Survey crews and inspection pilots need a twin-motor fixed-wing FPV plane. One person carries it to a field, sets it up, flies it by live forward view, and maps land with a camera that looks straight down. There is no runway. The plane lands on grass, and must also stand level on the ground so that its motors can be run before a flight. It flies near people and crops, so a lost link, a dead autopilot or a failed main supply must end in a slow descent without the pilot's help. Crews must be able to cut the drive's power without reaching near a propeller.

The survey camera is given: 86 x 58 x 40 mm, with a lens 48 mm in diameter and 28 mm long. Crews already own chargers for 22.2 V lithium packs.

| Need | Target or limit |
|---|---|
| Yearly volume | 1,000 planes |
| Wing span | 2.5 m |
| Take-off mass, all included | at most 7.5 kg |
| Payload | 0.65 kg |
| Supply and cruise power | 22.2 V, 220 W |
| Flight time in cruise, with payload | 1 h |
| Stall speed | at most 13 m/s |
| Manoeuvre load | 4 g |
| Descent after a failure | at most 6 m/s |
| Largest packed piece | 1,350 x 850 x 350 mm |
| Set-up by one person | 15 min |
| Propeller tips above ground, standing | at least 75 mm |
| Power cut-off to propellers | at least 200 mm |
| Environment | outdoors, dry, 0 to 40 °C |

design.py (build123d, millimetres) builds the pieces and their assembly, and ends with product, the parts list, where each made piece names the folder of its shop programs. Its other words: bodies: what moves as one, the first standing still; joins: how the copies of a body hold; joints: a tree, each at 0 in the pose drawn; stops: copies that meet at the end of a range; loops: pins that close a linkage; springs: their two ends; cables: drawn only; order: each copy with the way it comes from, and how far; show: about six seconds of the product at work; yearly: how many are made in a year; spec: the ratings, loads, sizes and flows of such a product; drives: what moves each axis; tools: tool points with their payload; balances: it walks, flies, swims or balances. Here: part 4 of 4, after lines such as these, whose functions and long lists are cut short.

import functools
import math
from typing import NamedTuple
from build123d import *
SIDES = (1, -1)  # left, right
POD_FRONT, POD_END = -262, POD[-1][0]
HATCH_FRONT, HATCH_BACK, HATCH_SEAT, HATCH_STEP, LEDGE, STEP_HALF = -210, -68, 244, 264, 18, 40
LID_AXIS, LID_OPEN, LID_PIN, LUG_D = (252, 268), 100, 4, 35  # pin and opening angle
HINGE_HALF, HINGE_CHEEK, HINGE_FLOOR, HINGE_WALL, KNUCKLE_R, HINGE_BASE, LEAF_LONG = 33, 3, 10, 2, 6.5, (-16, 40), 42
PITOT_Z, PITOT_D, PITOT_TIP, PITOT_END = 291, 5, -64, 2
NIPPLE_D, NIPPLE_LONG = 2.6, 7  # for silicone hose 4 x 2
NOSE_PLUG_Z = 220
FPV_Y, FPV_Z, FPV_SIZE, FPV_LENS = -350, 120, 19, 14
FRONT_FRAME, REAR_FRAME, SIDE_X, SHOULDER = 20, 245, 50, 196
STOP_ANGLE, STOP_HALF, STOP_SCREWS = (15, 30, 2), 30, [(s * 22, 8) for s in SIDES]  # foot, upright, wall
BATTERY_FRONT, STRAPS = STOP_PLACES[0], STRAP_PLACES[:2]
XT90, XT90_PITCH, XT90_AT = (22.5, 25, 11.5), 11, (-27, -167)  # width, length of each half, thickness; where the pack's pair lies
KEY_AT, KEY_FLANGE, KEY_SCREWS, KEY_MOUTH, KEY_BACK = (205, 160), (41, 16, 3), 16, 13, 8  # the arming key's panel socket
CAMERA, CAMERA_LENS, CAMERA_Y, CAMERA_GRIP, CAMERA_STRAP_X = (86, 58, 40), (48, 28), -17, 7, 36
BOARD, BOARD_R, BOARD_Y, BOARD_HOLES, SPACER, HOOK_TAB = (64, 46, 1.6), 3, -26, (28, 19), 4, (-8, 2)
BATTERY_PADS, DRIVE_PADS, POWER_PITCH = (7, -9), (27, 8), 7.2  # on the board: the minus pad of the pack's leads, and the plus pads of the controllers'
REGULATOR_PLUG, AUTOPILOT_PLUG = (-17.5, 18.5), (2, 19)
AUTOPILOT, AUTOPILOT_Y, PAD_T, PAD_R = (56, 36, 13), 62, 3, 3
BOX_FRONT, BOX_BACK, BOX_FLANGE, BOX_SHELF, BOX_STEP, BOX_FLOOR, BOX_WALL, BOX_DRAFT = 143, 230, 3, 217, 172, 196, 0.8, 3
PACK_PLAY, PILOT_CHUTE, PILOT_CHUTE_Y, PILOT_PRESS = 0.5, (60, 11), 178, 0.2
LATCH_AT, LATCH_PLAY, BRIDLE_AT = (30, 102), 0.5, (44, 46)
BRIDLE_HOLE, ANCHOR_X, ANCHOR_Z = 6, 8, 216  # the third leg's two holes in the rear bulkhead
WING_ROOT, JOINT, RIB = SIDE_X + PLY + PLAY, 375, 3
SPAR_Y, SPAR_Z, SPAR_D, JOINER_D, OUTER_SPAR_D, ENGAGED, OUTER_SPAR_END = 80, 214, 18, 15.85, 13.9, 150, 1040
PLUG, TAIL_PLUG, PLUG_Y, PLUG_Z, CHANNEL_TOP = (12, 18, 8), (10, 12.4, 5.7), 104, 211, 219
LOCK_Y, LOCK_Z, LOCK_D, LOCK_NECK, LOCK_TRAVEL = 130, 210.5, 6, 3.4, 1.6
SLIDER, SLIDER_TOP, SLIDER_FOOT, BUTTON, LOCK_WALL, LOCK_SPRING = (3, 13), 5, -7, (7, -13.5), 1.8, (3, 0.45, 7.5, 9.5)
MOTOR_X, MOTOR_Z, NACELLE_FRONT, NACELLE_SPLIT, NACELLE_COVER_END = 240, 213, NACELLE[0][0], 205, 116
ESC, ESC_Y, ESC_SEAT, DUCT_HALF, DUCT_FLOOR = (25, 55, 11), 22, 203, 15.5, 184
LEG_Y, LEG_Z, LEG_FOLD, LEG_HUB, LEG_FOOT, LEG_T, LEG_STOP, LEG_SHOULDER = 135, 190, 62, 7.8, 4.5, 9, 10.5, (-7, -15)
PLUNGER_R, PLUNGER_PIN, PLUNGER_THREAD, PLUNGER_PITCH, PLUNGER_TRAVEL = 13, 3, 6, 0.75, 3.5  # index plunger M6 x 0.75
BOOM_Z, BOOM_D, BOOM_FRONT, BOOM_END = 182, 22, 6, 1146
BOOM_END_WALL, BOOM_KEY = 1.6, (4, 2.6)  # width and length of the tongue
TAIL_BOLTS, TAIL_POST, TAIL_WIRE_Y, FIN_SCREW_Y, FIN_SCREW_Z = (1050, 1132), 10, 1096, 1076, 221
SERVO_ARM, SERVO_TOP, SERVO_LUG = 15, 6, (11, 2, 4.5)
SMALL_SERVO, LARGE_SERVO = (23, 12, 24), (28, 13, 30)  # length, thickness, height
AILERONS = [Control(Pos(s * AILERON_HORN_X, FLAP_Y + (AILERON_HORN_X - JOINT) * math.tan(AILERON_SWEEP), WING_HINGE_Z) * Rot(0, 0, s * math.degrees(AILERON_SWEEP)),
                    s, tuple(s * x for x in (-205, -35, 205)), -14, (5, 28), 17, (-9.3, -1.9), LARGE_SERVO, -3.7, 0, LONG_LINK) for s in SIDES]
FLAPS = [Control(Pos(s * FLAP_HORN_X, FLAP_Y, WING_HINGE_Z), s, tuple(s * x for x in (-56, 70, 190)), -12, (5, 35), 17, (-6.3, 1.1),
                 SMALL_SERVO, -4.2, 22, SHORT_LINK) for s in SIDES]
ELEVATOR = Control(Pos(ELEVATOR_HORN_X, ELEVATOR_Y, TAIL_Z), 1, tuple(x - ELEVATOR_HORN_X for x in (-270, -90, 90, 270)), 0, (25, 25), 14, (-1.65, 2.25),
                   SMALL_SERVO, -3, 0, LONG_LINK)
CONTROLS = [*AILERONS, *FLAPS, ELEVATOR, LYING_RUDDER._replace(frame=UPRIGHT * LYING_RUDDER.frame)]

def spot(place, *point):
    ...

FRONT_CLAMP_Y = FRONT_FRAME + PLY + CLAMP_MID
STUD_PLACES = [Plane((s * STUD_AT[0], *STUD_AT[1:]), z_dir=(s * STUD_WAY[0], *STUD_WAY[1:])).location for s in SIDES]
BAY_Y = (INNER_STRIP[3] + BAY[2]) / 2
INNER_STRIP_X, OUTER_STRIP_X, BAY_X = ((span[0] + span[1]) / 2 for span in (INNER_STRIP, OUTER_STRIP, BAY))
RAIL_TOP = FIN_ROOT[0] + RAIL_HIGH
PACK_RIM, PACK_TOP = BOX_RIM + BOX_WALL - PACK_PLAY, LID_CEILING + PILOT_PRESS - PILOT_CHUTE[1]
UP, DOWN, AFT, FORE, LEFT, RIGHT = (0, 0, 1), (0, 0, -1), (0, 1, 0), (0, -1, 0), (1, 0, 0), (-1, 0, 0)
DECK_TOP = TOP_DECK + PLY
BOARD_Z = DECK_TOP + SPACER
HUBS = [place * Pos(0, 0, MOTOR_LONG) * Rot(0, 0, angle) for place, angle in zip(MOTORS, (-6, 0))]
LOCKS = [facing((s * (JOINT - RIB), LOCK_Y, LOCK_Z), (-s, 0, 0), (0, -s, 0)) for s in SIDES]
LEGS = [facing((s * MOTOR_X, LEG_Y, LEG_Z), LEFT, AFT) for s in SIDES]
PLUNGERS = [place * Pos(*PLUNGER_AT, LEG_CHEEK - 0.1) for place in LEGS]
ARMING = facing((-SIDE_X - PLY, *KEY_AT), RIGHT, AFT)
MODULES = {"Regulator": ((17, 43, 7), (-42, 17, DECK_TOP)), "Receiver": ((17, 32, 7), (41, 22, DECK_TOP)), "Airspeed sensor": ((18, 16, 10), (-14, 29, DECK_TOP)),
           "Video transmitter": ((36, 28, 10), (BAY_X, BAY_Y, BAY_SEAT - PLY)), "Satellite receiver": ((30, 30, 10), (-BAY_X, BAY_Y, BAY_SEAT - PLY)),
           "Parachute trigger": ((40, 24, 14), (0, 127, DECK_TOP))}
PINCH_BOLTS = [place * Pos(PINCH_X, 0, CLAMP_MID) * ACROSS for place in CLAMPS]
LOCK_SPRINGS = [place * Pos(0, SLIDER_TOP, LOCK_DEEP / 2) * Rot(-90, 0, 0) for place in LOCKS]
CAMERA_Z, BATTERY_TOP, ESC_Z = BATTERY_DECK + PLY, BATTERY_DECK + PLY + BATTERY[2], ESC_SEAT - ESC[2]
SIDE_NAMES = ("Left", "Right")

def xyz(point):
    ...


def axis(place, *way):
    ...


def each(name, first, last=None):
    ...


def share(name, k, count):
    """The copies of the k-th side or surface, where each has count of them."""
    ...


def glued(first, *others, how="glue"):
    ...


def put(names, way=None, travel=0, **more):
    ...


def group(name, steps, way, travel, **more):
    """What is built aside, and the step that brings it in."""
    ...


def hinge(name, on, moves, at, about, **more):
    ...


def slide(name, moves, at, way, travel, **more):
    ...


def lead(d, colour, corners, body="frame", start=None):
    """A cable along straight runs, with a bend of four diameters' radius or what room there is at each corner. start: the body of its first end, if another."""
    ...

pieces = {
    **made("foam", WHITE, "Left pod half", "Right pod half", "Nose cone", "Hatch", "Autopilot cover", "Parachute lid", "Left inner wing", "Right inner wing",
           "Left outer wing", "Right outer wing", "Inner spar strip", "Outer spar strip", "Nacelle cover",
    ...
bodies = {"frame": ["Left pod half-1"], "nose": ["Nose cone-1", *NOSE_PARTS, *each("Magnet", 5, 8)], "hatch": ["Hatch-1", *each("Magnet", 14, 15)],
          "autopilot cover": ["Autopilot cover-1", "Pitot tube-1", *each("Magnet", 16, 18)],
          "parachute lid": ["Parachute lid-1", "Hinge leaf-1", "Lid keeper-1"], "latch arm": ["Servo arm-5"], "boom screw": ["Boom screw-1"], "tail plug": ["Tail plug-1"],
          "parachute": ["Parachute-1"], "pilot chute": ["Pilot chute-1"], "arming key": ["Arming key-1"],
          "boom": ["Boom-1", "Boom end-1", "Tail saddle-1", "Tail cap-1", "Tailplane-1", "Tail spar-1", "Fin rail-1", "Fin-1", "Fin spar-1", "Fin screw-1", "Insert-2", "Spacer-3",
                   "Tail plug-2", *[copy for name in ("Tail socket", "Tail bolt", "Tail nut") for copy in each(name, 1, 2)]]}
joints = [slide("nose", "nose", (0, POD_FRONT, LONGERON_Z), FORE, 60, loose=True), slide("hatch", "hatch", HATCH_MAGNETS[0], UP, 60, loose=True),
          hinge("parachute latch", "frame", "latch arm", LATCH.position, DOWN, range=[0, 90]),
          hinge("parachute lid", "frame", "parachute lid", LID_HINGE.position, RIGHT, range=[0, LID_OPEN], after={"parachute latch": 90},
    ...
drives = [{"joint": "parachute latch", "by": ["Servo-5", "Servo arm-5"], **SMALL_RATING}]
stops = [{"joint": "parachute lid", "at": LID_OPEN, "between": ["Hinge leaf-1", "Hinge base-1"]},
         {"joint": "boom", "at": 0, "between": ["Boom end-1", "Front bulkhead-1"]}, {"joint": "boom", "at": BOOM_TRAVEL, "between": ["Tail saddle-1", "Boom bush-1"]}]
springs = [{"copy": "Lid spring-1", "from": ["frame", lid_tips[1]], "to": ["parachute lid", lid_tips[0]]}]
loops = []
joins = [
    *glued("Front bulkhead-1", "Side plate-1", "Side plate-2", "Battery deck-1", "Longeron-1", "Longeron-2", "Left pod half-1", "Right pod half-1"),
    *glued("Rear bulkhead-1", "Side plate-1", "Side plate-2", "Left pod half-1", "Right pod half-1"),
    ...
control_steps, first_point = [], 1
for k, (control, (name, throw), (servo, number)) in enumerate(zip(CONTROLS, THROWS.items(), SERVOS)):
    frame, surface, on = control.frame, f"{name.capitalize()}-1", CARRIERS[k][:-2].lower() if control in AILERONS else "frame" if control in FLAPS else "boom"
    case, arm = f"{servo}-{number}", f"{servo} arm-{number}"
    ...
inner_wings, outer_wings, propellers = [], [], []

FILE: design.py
for k, (s, side) in enumerate(zip(SIDES, SIDE_NAMES)):
    n, low, out, inward = k + 1, side.lower(), (s, 0, 0), (-s, 0, 0)
    inner, outer, strip, bay_unit = f"{side} inner wing-1", f"{side} outer wing-1", f"Outer spar strip-{n}", ("Video transmitter-1", "Satellite receiver-1")[k]
    adapter, spinner = (("Prop adapter-1", "Spinner nut-1"), ("Left-hand prop adapter-1", "Left-hand spinner nut-1"))[k]  # so that each propeller tightens its nut
    adapter_screws, cheeks, pads = share("Adapter screw, thread lock", k, 4), share("Firewall cheek", k, 2), share("Bay pad", k, 2)
    plunger = [f"Plunger pin-{n}", f"Plunger body-{n}"]
    wing_magnets, cover_magnets = each("Magnet", 19 + 4 * k, 20 + 4 * k), each("Magnet", 21 + 4 * k, 22 + 4 * k)
    bodies[f"{low} outer wing"] += [outer, strip, *[f"{name}-{n}" for name in ("Outer rib", "Joiner", "Outer spar", "Rear pin", "Wing skid", "Lock pin", "Lock pin nut", "Plug")]]
    bodies |= {f"{low} lock": [f"Lock slider-{n}"], f"{low} leg": [f"Leg-{n}"], f"{low} plunger": plunger[:1],
               f"{low} propeller": [f"Motor rotor-{n}", adapter, f"{side} propeller-1", f"Prop washer-{n}", spinner, *adapter_screws]}
    joints[:0] = [hinge(f"{low} propeller", "frame", f"{low} propeller", HUBS[k].position, (0, -s, 0)),
                  slide(f"{low} plunger", f"{low} plunger", PLUNGERS[k].position, LEFT, PLUNGER_TRAVEL),
                  hinge(f"{low} leg", "frame", f"{low} leg", LEGS[k].position, LEFT, range=[0, LEG_FOLD], lifted=True, after={f"{low} plunger": PLUNGER_TRAVEL},
                        holds_by=[plunger[0], f"Leg-{n}"]),
                  slide(f"{low} lock", f"{low} lock", LOCKS[k].position, UP, LOCK_TRAVEL),
                  slide(f"{low} outer wing", f"{low} outer wing", (s * JOINT, SPAR_Y, SPAR_Z), out, ENGAGED + 10, comes_out=True, after={f"{low} lock": LOCK_TRAVEL})]
    drives.insert(k, {"joint": f"{low} propeller", "by": [f"Motor stator-{n}", f"Motor rotor-{n}"], "rated": 0.3, "peak": 0.6, "speed": 67800})
    stops += [{"joint": f"{low} lock", "at": at, "between": [f"Lock slider-{n}", f"Lock housing-{n}"]} for at in (0, LOCK_TRAVEL)]
    stops += [{"joint": f"{low} leg", "at": at, "between": [f"Leg-{n}", f"Leg bracket-{n}"]} for at in (0, LEG_FOLD)]
    stops += [{"joint": f"{low} plunger", "at": at, "between": plunger} for at in (0, PLUNGER_TRAVEL)]
    stops.append({"joint": f"{low} outer wing", "at": 0, "between": [f"Outer rib-{n}", f"Inner rib-{n}"]})
    springs.append({"copy": f"Lock spring-{n}", "from": [f"{low} lock", xyz(LOCK_SPRINGS[k].position)], "to": ["frame", xyz(spot(LOCK_SPRINGS[k], 0, 0, LOCK_SPRING[2]))]})
    joins += [*glued(inner, "Centre spar-1", "Rear spar-1", f"{side} pod half-1",
                     *cheeks, *pads, *wing_magnets, *[f"{name}-{n}" for name in ("Inner rib", "Inner spar strip", "Firewall", "Speed controller", "Leg bracket")]),
              *glued(f"Inner rib-{n}", "Centre spar-1", "Rear spar-1", f"Socket-{n}", f"Lock housing-{n}"), *glued(f"Firewall-{n}", *cheeks),
              *glued(f"Nacelle cover-{n}", *cover_magnets), *[[*pair, "magnet"] for pair in zip(cover_magnets, wing_magnets)], [bay_unit, f"Bay cover-{n}", "glue"],
              *glued(outer, strip, *[f"{name}-{n}" for name in ("Outer rib", "Joiner", "Outer spar", "Rear pin", "Wing skid")]),
              *glued(f"Outer rib-{n}", f"Joiner-{n}", f"Rear pin-{n}", f"Plug-{n}"), [f"Outer spar-{n}", f"Joiner-{n}", "glue"]]
    inner_wings += group(f"{low} inner wing", [
        put(inner),
        *group(f"{low} lock", [put(f"Lock housing-{n}"), put(f"Lock slider-{n}", out, 15), put(f"Lock spring-{n}", out, 15), put(f"Inner rib-{n}", out, 15),
                               put(f"Socket-{n}", inward, 20)], out, 25),
        *control_steps[2 + k], put(f"Inner spar strip-{n}", DOWN, 40),
        *[step for pad, nut in zip(pads, each("Blind nut", 9 + 2 * k, 10 + 2 * k)) for step in group(pad.lower(), [put(pad), put(nut, UP, 10)], DOWN, 20)],
        *group(f"{low} bay", [put(f"Bay cover-{n}"), put(bay_unit, UP, 20)], DOWN, 40), put(share("Bay screw, nylon patch", k, 2), DOWN, 20),
        put(f"Speed controller-{n}", DOWN, 30), put(wing_magnets, DOWN, 20),
        *group(f"{low} firewall", [put(f"Firewall-{n}"), put(share("Blind nut", k, 4), AFT, 10), put(cheeks, AFT, 15)], FORE, 70),
        *group(f"{low} motor", [put([f"Motor stator-{n}", f"Motor rotor-{n}"]), put(f"Motor cross-{n}", AFT, 10), put(share("Motor screw, thread lock", k, 4), AFT, 15),
                                put(adapter, FORE, 10), put(adapter_screws, FORE, 40)], FORE, 20),
        put(share("Cross screw, thread lock", k, 4), FORE, 80), put(f"Cowl-{n}", FORE, 80), put(share("Cowl screw", k, 2), AFT, 15),
        *group(f"{low} nacelle cover", [put(f"Nacelle cover-{n}"), put(cover_magnets, UP, 15)], DOWN, 40),
        *group(f"{low} leg", [put(f"Leg bracket-{n}"), put(f"Leg-{n}", DOWN, 30), put(f"Leg screw-{n}", LEFT, 40), put(f"Leg nut-{n}", RIGHT, 20), put(plunger, LEFT, 20)], DOWN, 40),
    ], out, JOINT)
    outer_wings += group(f"{low} outer wing", [
        put(outer),
        *group(f"{low} spar", [put(f"Joiner-{n}"), put(f"Outer spar-{n}", out, 110)], DOWN, 40), put(f"Rear pin-{n}", DOWN, 30), put(strip, DOWN, 20),
        *group(f"{low} outer rib", [put(f"Outer rib-{n}"), put(f"Lock pin-{n}", inward, 20), put(f"Lock pin nut-{n}", out, 15), put(f"Plug-{n}", out, 20)], inward, ENGAGED + 20),
        *control_steps[k], put(f"Wing skid-{n}", DOWN, 30),
    ], out, ENGAGED + 10, aside={f"Lock slider-{n}": [0, 0, LOCK_TRAVEL]})
    propellers += [put(f"{side} propeller-1", FORE, 30), put(f"Prop washer-{n}", FORE, 20), put(spinner, FORE, 20)]


def clamp_steps(k, bulkhead_copy):
    head, tail = axis(PINCH_BOLTS[k], 0, 0, 1), axis(PINCH_BOLTS[k], 0, 0, -1)
    return [put(bulkhead_copy), put(f"Boom clamp-{k + 1}", AFT, 20), put(share("Flange screw", k, 2), AFT, 35), put(share("Flange washer", k, 2), FORE, 15),
            put(share("Flange nut", k, 2), FORE, 15), put(f"Pinch screw-{k + 1}", head, 80), put(f"Pinch nut-{k + 1}", tail, 80)]


order = [
    put("Side plate-1"), put("Frame floor-1", RIGHT, 20), put("Side plate-2", RIGHT, 20),
    put(each("Blind nut", 15, 16), LEFT, 10), put("Arming socket-1", RIGHT, 20), put(each("Socket screw, thread lock", 1, 2), RIGHT, 20),
    *group("front bulkhead", [*clamp_steps(0, "Front bulkhead-1"), put("Insert-1", UP, 60)], FORE, 40), *group("rear bulkhead", clamp_steps(1, "Rear bulkhead-1"), AFT, 20),
    *group("battery deck", [put("Battery deck-1"), put(each("Blind nut", 17, 22), DOWN, 10), put("Battery stop-1", UP, 10), put(each("Stop screw, nylon patch", 1, 2), UP, 40)], FORE, 20),
    *group("nose bulkhead", [put("Nose bulkhead-1"), put(each("Magnet", 1, 4), FORE, 10), put("Socket-3", AFT, 20), put("Nose key-1", FORE, 20)], FORE, 20),
    put(each("Longeron", 1, 2), FORE, 300), put(["Centre spar-1", "Rear spar-1"], LEFT, JOINT + 100),
    *group("autopilot deck", [put("Autopilot deck-1"), put(each("Blind nut", 13, 14), DOWN, 10), put(each("Board hook", 1, 2), UP, 15), put(each("Spacer", 1, 2), UP, 10),
                              put("Power board-1", path=[[0, 6, 0], [0, 0, 20]]), put(each("Board screw, thread lock", 1, 2), UP, 25), put("Damping pad-1", UP, 10),
                              put("Autopilot-1", UP, 10), put(["Regulator-1", "Receiver-1", "Airspeed sensor-1", "Parachute trigger-1"], UP, 25),
                              put(["Servo-5", "Servo arm-5"], UP, 40)], UP, 50),
    put("Parachute box-1", UP, 70), put("Left pod half-1", LEFT, JOINT + 20), put("Right pod half-1", RIGHT, JOINT + 20),
    put("Boom bush-1", AFT, 30), put("Belly skid-1", DOWN, 40), put(each("Magnet", 9, 11), UP, 60),
    *group("magnet strip", [put("Magnet strip-1"), put(each("Magnet", 12, 13), UP, 10)], UP, 40),
    *inner_wings,
    *group("boom", [put("Boom-1"), put("Boom end-1", FORE, 20), put("Tail socket-1", FORE, 20)], FORE, BOOM_END - POD_FRONT + 20),
    put("Boom screw-1", UP, 100), put("Tail plug-1", FORE, 20),
    put("Tail saddle-1", UP, 30), *group("tailplane", [put("Tailplane-1"), put("Tail spar-1", DOWN, 20), *control_steps[4]], UP, 50),
    *group("fin rail", [put("Fin rail-1"), put("Insert-2", LEFT, 10)], UP, 20), put("Tail cap-1", DOWN, 30), put(each("Tail bolt", 1, 2), UP, 80), put(each("Tail nut", 1, 2), DOWN, 20), put("Tail socket-2", UP, 20),
    *group("fin", [put("Fin-1"), put("Fin spar-1", RIGHT, 20), put(["Tail plug-2", "Spacer-3"], LEFT, 20), *control_steps[5]], UP, 30), put("Fin screw-1", LEFT, 30),
    *outer_wings,
    *group("autopilot cover", [put("Autopilot cover-1"), put("Pitot tube-1", FORE, 40), put(each("Magnet", 16, 18), DOWN, 10)], UP, 40),
    put("Parachute-1", UP, 110), put("Pilot chute-1", UP, 50),
    *group("parachute lid", [put("Hinge base-1"), put("Lid spring-1", UP, 30), put("Hinge leaf-1", UP, 30), put("Lid pin-1", LEFT, 70),
                             *group("lid shell", [put("Parachute lid-1"), put("Lid keeper-1", DOWN, 40)], UP, 50)], UP, 70,
           aside={"Servo arm-5": [-6, 0, 0]}),  # the latch's arm is turned open, not pushed aside
    put("Survey camera-1", path=[[0, 0, CAMERA_LENS[1] + 1], [-CAMERA_GRIP, (HATCH_FRONT + HATCH_BACK) / 2 - CAMERA_Y, 0], [0, 0, 200]]), put("Camera strap-1", in_place="wound"),
    put("Battery-1", path=[[0, 0, STOP_ANGLE[1] + 1], [0, -180, 0]]), put(each("Battery strap", 1, 2), in_place="wound"), put(["Battery plug-1", "Battery socket-1"], FORE, 140),
    *group("nose", [put("Nose cone-1"), put("FPV camera-1", AFT, 110),
                    *group("nose ring", [put("Nose bulkhead-2"), put(each("Magnet", 5, 8), AFT, 10), put("Plug-3", FORE, 20)], AFT, 20),
                    *[put(f"Nose stud-{k + 1}", axis(place, 0, 0, 1), 20) for k, place in enumerate(STUD_PLACES)]], FORE, 30),
    *group("hatch", [put("Hatch-1"), put(each("Magnet", 14, 15), DOWN, 25)], UP, 50),
    *propellers, put("Arming key-1", RIGHT, 40),
]


# ---- Electrics
# Battery rail: the 6-cell pack, 22.2 V, up to 20 A to each motor at full throttle and 32 A for moments, 66 A in all, by 10 AWG leads to the power board.
#   Its XT90 plug lies on the pack, under the hatch, and is mated dead: the plus lead then passes the arming key, on the right side and 280 behind the propellers.
#   The key's resistor charges the capacitors as it goes in; pulling it is the hard stop. The pack's protection board cuts it off at a short.
#   The motors are armed and stopped from the transmitter, and the autopilot brakes both before it calls for the parachute.
#   Each motor: its 40 A speed controller, fed from the board by two 14 AWG leads, on three phase leads; throttle by a signal lead from the autopilot.
#   These leads part at bullet plugs under the nacelle's cover, and the servos' at three-pin plugs; they are drawn as plain leads
#   Autopilot: 0.5 A through the board's 1 A fuse, in a four-core lead that also carries the measured voltage and current.
# Servo rail: the regulator, 5 V 5 A, fed through the board's 3 A fuse. It reaches the six control servos, with their signals, by three-core leads
#   from the autopilot's outputs: ailerons through the plugs in the joint ribs, elevator and rudder by a four-core lead to the plug on the boom's end,
#   and on inside the boom to two three-pin sockets, which are drawn out of its open rear end to take the plugs that come down through the saddle's slot.
#   The rudder's lead passes a plug in the fin's root. The lead to the boom is long enough to be plugged in under the hatch, before the boom is drawn home.
# Latch rail: the parachute trigger's own cell, 5 V 1 A, for the latch servo alone. A four-core lead from the autopilot charges it and calls for the parachute;
#   once armed, the trigger opens the latch by itself if that lead goes dead, or if the plane tumbles or sinks too fast.
#   Before it does, it has the autopilot brake both motors, by the fourth core; if the autopilot is dead, the controllers stop for want of a signal.
# Sensor rail: the autopilot's own 5 V 1 A, for receiver, satellite receiver and airspeed sensor, each on a lead of its own; and the camera's trigger.
# Video rail: the autopilot's own 12 V 1 A, for the FPV camera, through the plug in the nose, and the video transmitter.
BOARD_TOP, PILOT_Z = BOARD_Z + BOARD[2], DECK_TOP + PAD_T + AUTOPILOT[2] / 2
PILOT_FRONT, PILOT_BACK, PILOT_SIDE = AUTOPILOT_Y - AUTOPILOT[1] / 2, AUTOPILOT_Y + AUTOPILOT[1] / 2, AUTOPILOT[0] / 2
ESC_FRONT, ESC_BACK, NACELLE_RUN, SIGNAL_RUN, POWER_RUN, SERVO_LEAD = ESC_Y - ESC[1] / 2, ESC_Y + ESC[1] / 2, 197, 208.5, 214, 1.3


def from_autopilot(x, y, z):
    """Out of the autopilot's back, and down through the deck."""
    return [(x, PILOT_BACK, PILOT_Z), (x, y, PILOT_Z), (x, y, z)]


def down_ahead(x, z):
    """Out of the autopilot's front, and down through the deck."""
    return [(x, PILOT_FRONT, PILOT_Z), (x, 10, PILOT_Z), (x, 10, z)]


def through_boom(side):
    return [(2 * side, BOOM_FRONT - BOOM_END_WALL + TAIL_PLUG[0], BOOM_Z), (2 * side, FRONT_CLAMP_Y - 8, BOOM_Z), (2 * side, TAIL_WIRE_Y - 22, BOOM_Z), (1.2 * side, TAIL_WIRE_Y, BOOM_Z + 2)]


def on_servo(control, y, z=0, inset=0):
    return spot(control.case, inset - SERVO_TOP - control.servo[2], y, z)


XT90_PINS, XT90_BACK, XT90_Z = [XT90_AT[0] - s * XT90_PITCH / 2 for s in SIDES], XT90_AT[1] + XT90[1], BATTERY_TOP + XT90[2] / 2
KEY_PINS = [spot(ARMING, -s * XT90_PITCH / 2, 0, -KEY_BACK) for s in SIDES]
PAD_X, PAD_Y = BATTERY_PADS[0], BOARD_Y + BATTERY_PADS[1]
TRIGGER_FRONT, SENSOR_NIPPLE = MODULES["Parachute trigger"][1][1] - MODULES["Parachute trigger"][0][1] / 2, Vector(MODULES["Airspeed sensor"][1]) + (0, 0, 10 + NIPPLE_LONG)
REGULATOR_FRONT, REGULATOR_BACK, RECEIVER_BACK = (MODULES[name][1][1] + s * MODULES[name][0][1] / 2 for name, s in (("Regulator", -1), ("Regulator", 1), ("Receiver", 1)))
cables = [lead(5, "red", [(XT90_PINS[0], XT90_BACK, XT90_Z), (XT90_PINS[0], -110, XT90_Z), (-39, -70, 183), (-39, 70, 183), (-26, 140, KEY_AT[1]), (-26, KEY_PINS[0].Y, KEY_AT[1]), KEY_PINS[0]]),
          lead(5, "red", [KEY_PINS[1], (-19, KEY_PINS[1].Y, KEY_AT[1]), (-19, 130, KEY_AT[1]), (-32, 60, 183), (-32, PAD_Y, 183), (-PAD_X, PAD_Y, 207), (-PAD_X, PAD_Y, BOARD_Z)]),
          lead(5, "black", [(XT90_PINS[1], XT90_BACK, XT90_Z), (XT90_PINS[1], -115, XT90_Z), (-18, -85, 208), (PAD_X, -62, 212), (PAD_X, PAD_Y, 212), (PAD_X, PAD_Y, BOARD_Z)])]
for j, colour in enumerate(("red", "black")):
    x, y = XT90_PINS[j], BOARD_Y + REGULATOR_PLUG[1]
    cables += [lead(5, colour, [(x, BATTERY_FRONT, 142), (x, BATTERY_FRONT - 17, 142), (x, BATTERY_FRONT - 17, XT90_Z + 3), (x, -215, XT90_Z + 1), (x, XT90_AT[1] - XT90[1], XT90_Z)]),
               lead(1.6, colour, [(REGULATOR_PLUG[0] - 2.5 * j, y, BOARD_TOP + 6), (REGULATOR_PLUG[0] - 2.5 * j, y, 254 - 2 * j), (-42 + 4 * j, REGULATOR_FRONT - 15 + 4 * j, 252 - 2 * j),
                                  (-42 + 4 * j, REGULATOR_FRONT - 13 + 4 * j, 235), (-42 + 4 * j, REGULATOR_FRONT, 235)]),
               lead(1.6, colour, [(-36 - 2 * j, REGULATOR_BACK, 235), (-36 - 2 * j, 50 + 2 * j, 238), (-PILOT_SIDE, 50 + 2 * j, 238)])]
    for s in SIDES:
        x, y, run_y, run_z = s * DRIVE_PADS[0], BOARD_Y + DRIVE_PADS[1] - j * POWER_PITCH, 103.5 + 4.5 * j, 199 - 4 * j
        end_x = s * (MOTOR_X + 4 - 6 * j)
        cables.append(lead(3.5, colour, [(x, y, BOARD_Z), (x, y, run_z), (x, run_y, run_z), (s * 56, run_y, POWER_RUN), (end_x - s * 12, run_y, POWER_RUN),
                                         (end_x, run_y - j, NACELLE_RUN), (end_x, ESC_BACK + 13, NACELLE_RUN), (end_x, ESC_BACK, NACELLE_RUN)]))
for k, s in enumerate(SIDES):
    x, flap_end, aileron_end = -1 - 12 * k, on_servo(FLAPS[k], -SERVO_TOP, inset=4), on_servo(AILERONS[k], -2, -1.8 * s)
    cables += [lead(3.5, "black", [(x, ESC_FRONT, ESC_Z + 2.5), (x, ESC_FRONT - 4, ESC_Z + 2), (x, NACELLE_FRONT + 2, 188.5), (x, NACELLE_FRONT - 4, 188.5), (x, NACELLE_FRONT - 10.5, 196)]) for x in (s * MOTOR_X + 3.7 * j for j in (-1, 0, 1))]
    cables += [lead(SERVO_LEAD, "white", [*from_autopilot(x, 96.5, SIGNAL_RUN), (s * (MOTOR_X - 22), 96.5, SIGNAL_RUN), (s * (MOTOR_X - 12), 106, SIGNAL_RUN), (s * (MOTOR_X - 6.5), 104, NACELLE_RUN),
                                          (s * (MOTOR_X - 6.5), ESC_BACK + 12, NACELLE_RUN), (s * (MOTOR_X - 6.5), ESC_BACK, NACELLE_RUN)]),
               lead(SERVO_LEAD, "orange", [*from_autopilot(x - 3, 99.5, SIGNAL_RUN + 2), (s * (JOINT - 36), 99.5, SIGNAL_RUN + 2), (s * (JOINT - 24), PLUG_Y, PLUG_Z), (s * (JOINT - PLUG[0]), PLUG_Y, PLUG_Z)]),
               lead(2, "black", [*from_autopilot(x - 6, 103, SIGNAL_RUN), (s * BAY_X, 103, SIGNAL_RUN + 1), (s * BAY_X, BAY_Y - 14 - k, SIGNAL_RUN + 1)]),
               lead(SERVO_LEAD, "orange", [*from_autopilot(x - 9, 106.5, flap_end.Z), (flap_end.X, 106.5, flap_end.Z), flap_end]),
               lead(SERVO_LEAD, "orange", [(s * (JOINT + PLUG[0]), PLUG_Y, PLUG_Z), (s * (JOINT + 16), PLUG_Y, PLUG_Z), (s * (JOINT + 24), PLUG_Y, aileron_end.Z),
                                           (aileron_end.X - s * 8, PLUG_Y, aileron_end.Z), aileron_end], f"{SIDE_NAMES[k].lower()} outer wing")]
elevator_end, rudder_end = on_servo(ELEVATOR, 12, -0.5), on_servo(CONTROLS[5], SMALL_SERVO[0] - SERVO_TOP, -3, inset=4)
cables += [
    lead(2, "orange", [(0, BOOM_FRONT - BOOM_END_WALL - TAIL_PLUG[0], BOOM_Z), (0, -110, BOOM_Z), (18, -110, 202), (18, -20, 202), *down_ahead(6.5, 208)[::-1]], start="tail plug"),
    lead(SERVO_LEAD, "orange", [*through_boom(1), (1.2, TAIL_WIRE_Y - 1, elevator_end.Z), (14, elevator_end.Y + 2, elevator_end.Z), elevator_end], "boom"),
    lead(SERVO_LEAD, "orange", [*through_boom(-1), (-1.2, TAIL_WIRE_Y, RAIL_TOP - TAIL_PLUG[0])], "boom"),
    lead(SERVO_LEAD, "orange", [(0, TAIL_WIRE_Y, RAIL_TOP + TAIL_PLUG[0]), (0, TAIL_WIRE_Y, RAIL_TOP + 16), (rudder_end.X, TAIL_WIRE_Y + 7.7, RAIL_TOP + 28),
                                (rudder_end.X, TAIL_WIRE_Y + 7.7, rudder_end.Z), rudder_end], "boom"),
    lead(2, "orange", [(5, PILOT_BACK, PILOT_Z), (5, TRIGGER_FRONT, PILOT_Z)]),
    lead(SERVO_LEAD, "orange", [(1.5, TRIGGER_FRONT, 236), (1.5, 105, 236), (1.5, 105, 220), (LATCH_AT[0] + SERVO_TOP - SMALL_SERVO[0], 105, 220)]),
    lead(SERVO_LEAD, "black", [*down_ahead(-25.5, 160), (-25.5, 0, 150), (-25.5, 0, CAMERA_Z + CAMERA[2])]),
    lead(2, "grey", [(AUTOPILOT_PLUG[0], BOARD_Y + AUTOPILOT_PLUG[1], BOARD_TOP + 4), (AUTOPILOT_PLUG[0], BOARD_Y + AUTOPILOT_PLUG[1], 252), (13, 18, 252), (13, 32, PILOT_Z), (13, PILOT_FRONT, PILOT_Z)]),
    lead(SERVO_LEAD, "grey", [(36, RECEIVER_BACK, 235), (36, 50, 236), (PILOT_SIDE, 50, 238)]),
    lead(SERVO_LEAD, "grey", [(-14, 37, 238), (-14, PILOT_FRONT, 238)]),
    lead(2, "yellow", [*down_ahead(9.5, NOSE_PLUG_Z), (18, -60, NOSE_PLUG_Z), (18, -200, NOSE_PLUG_Z), (0, -230, NOSE_PLUG_Z), (0, POD_FRONT + PLUG[0], NOSE_PLUG_Z)]),
    lead(2, "yellow", [(0, POD_FRONT - PLUG[0], NOSE_PLUG_Z), (0, -284, NOSE_PLUG_Z), (0, -284, 170), (0, -314, FPV_Z + 2), (0, FPV_Y + FPV_SIZE, FPV_Z + 2)], "nose"),
    # The pitot's hose lies in a loop, so that the cover can be laid beside its opening.
    lead(4, "white", [(0, PITOT_END + NIPPLE_LONG, PITOT_Z), (0, 24, PITOT_Z), (0, 24, 263), (40, 42, 262), (40, -4, 262), (-42, -4, 262), (-42, 46, 262), (-14, 46, 263),
                      (SENSOR_NIPPLE.X, SENSOR_NIPPLE.Y, 263), SENSOR_NIPPLE], start="autopilot cover"),
]
# When the latch opens, the lid's spring and the pilot chute's throw the lid back and the pilot chute into the wind, which draws out the bag and strips it off the canopy.
# The bridle has two legs of 1 m round the spar, and a third through the rear bulkhead. As the plane sinks, the air lifts its tail, so the front legs come up through the deck
#   ahead of the balance point. The third keeps them leaning 33 degrees aft, behind the cover and on either side of its tongue. The plane hangs nose low and lands on its skid
for x, y in ((s * BRIDLE_AT[0], BRIDLE_AT[1]) for s in SIDES):
    cables.append(lead(2.5, "orange", [(0.7 * x, BOX_FRONT + BOX_FLANGE + PACK_PLAY, 256), (x, BOX_FRONT - 4, 256), (x, BOX_FRONT - 4, 234.5), (x, y, 234.5), (x, y, 221),
                                       (x, SPAR_Y - 12.5, 201), (x, SPAR_Y + 12.5, 201), (x, SPAR_Y + 12.5, 225.5), (x, y + 1.5, 225.5)], start="parachute"))

anchor_loop = [(s * ANCHOR_X, REAR_FRAME + y, ANCHOR_Z) for s, y in ((1, -7), (1, 8), (-1, 8), (-1, -7))]
cables.append(lead(2.5, "orange", [(0, BOX_BACK - BOX_FLANGE - PACK_PLAY, 256), (0, BOX_BACK + 2, 256), (0, BOX_BACK + 2, 238), *anchor_loop, (0, BOX_BACK + 3, 233)], start="parachute"))
# The pilot chute's line to the bag, and the lid's lanyard to the pilot chute, lie in folds on the pack; of their 2 m and 0.5 m only the last folds are drawn
PILOT_BACK_Y, FOLD_Z = PILOT_CHUTE_Y + PILOT_CHUTE[0] / 2, PACK_TOP + 2
cables += [lead(1.5, "orange", [(-PILOT_CHUTE[0] / 2, PILOT_CHUTE_Y, FOLD_Z + 3), (-40, PILOT_CHUTE_Y, FOLD_Z), (-40, 218, FOLD_Z), (-8, 218, FOLD_Z + 3), (-8, 218, PACK_TOP)], "parachute", start="pilot chute"),
           lead(1.5, "orange", [(6, 222, LID_AXIS[1] + KNUCKLE_R - HINGE_WALL), (6, 222, FOLD_Z), (40, 222, FOLD_Z), (40, 212, FOLD_Z), (8, 214, FOLD_Z + 3), (0, PILOT_BACK_Y, FOLD_Z + 3)],
                "pilot chute", start="parachute lid")]


def flying(turns, seconds, **moves):
    return {"move": {"left propeller": 360 * turns, "right propeller": 360 * turns, **{name.replace("_", " "): to for name, to in moves.items()}}, "seconds": seconds}


product = {
    "name": "Twin-motor fixed-wing FPV plane",
    "yearly": 1000,
    "pieces": pieces,
    "bodies": bodies,
    "joins": joins,
    "joints": joints,
    "loops": loops,
    "stops": stops,
    "springs": springs,
    "drives": drives,
    "tools": [{"on": "Battery deck-1", "at": [0, CAMERA_Y, CAMERA_Z], "payload_kg": 0.65}],
    "balances": True,
    "cables": cables,
    "order": order,
    "show": [flying(0, 0.2, left_plunger=PLUNGER_TRAVEL, right_plunger=PLUNGER_TRAVEL), flying(0, 0.6, left_leg=LEG_FOLD, right_leg=LEG_FOLD),
             flying(2, 0.8, left_plunger=0, right_plunger=0, left_flap=30, right_flap=30, elevator=-20),
             flying(4, 0.8, left_flap=0, right_flap=0, elevator=20), flying(6, 0.8, left_aileron=-20, right_aileron=20, rudder=25, elevator=0),
             flying(8, 0.8, left_aileron=20, right_aileron=-20, rudder=-25), flying(9, 0.7, left_aileron=0, right_aileron=0, rudder=0, parachute_latch=90),
             flying(9, 0.4, parachute_lid=LID_OPEN), flying(9, 0.4, pilot_chute=200), flying(9, 0.7, pilot_chute=400, parachute=200)],
    "spec": {"size": [2500, 1625, 547], "grams": 6500, "volts": 22.2, "watts": 220, "run_hours": 1, "use": "outdoor",
             "loads": [{"on": "Centre spar-1", "newtons": 385, "way": xyz(UP), "at": [0, SPAR_Y, SPAR_Z]},  # the parachute's opening
                       {"on": "Outer spar-1", "newtons": 85, "way": xyz(UP), "at": [730, SPAR_Y, SPAR_Z]}]},  # an outer wing's lift at 4 g
}
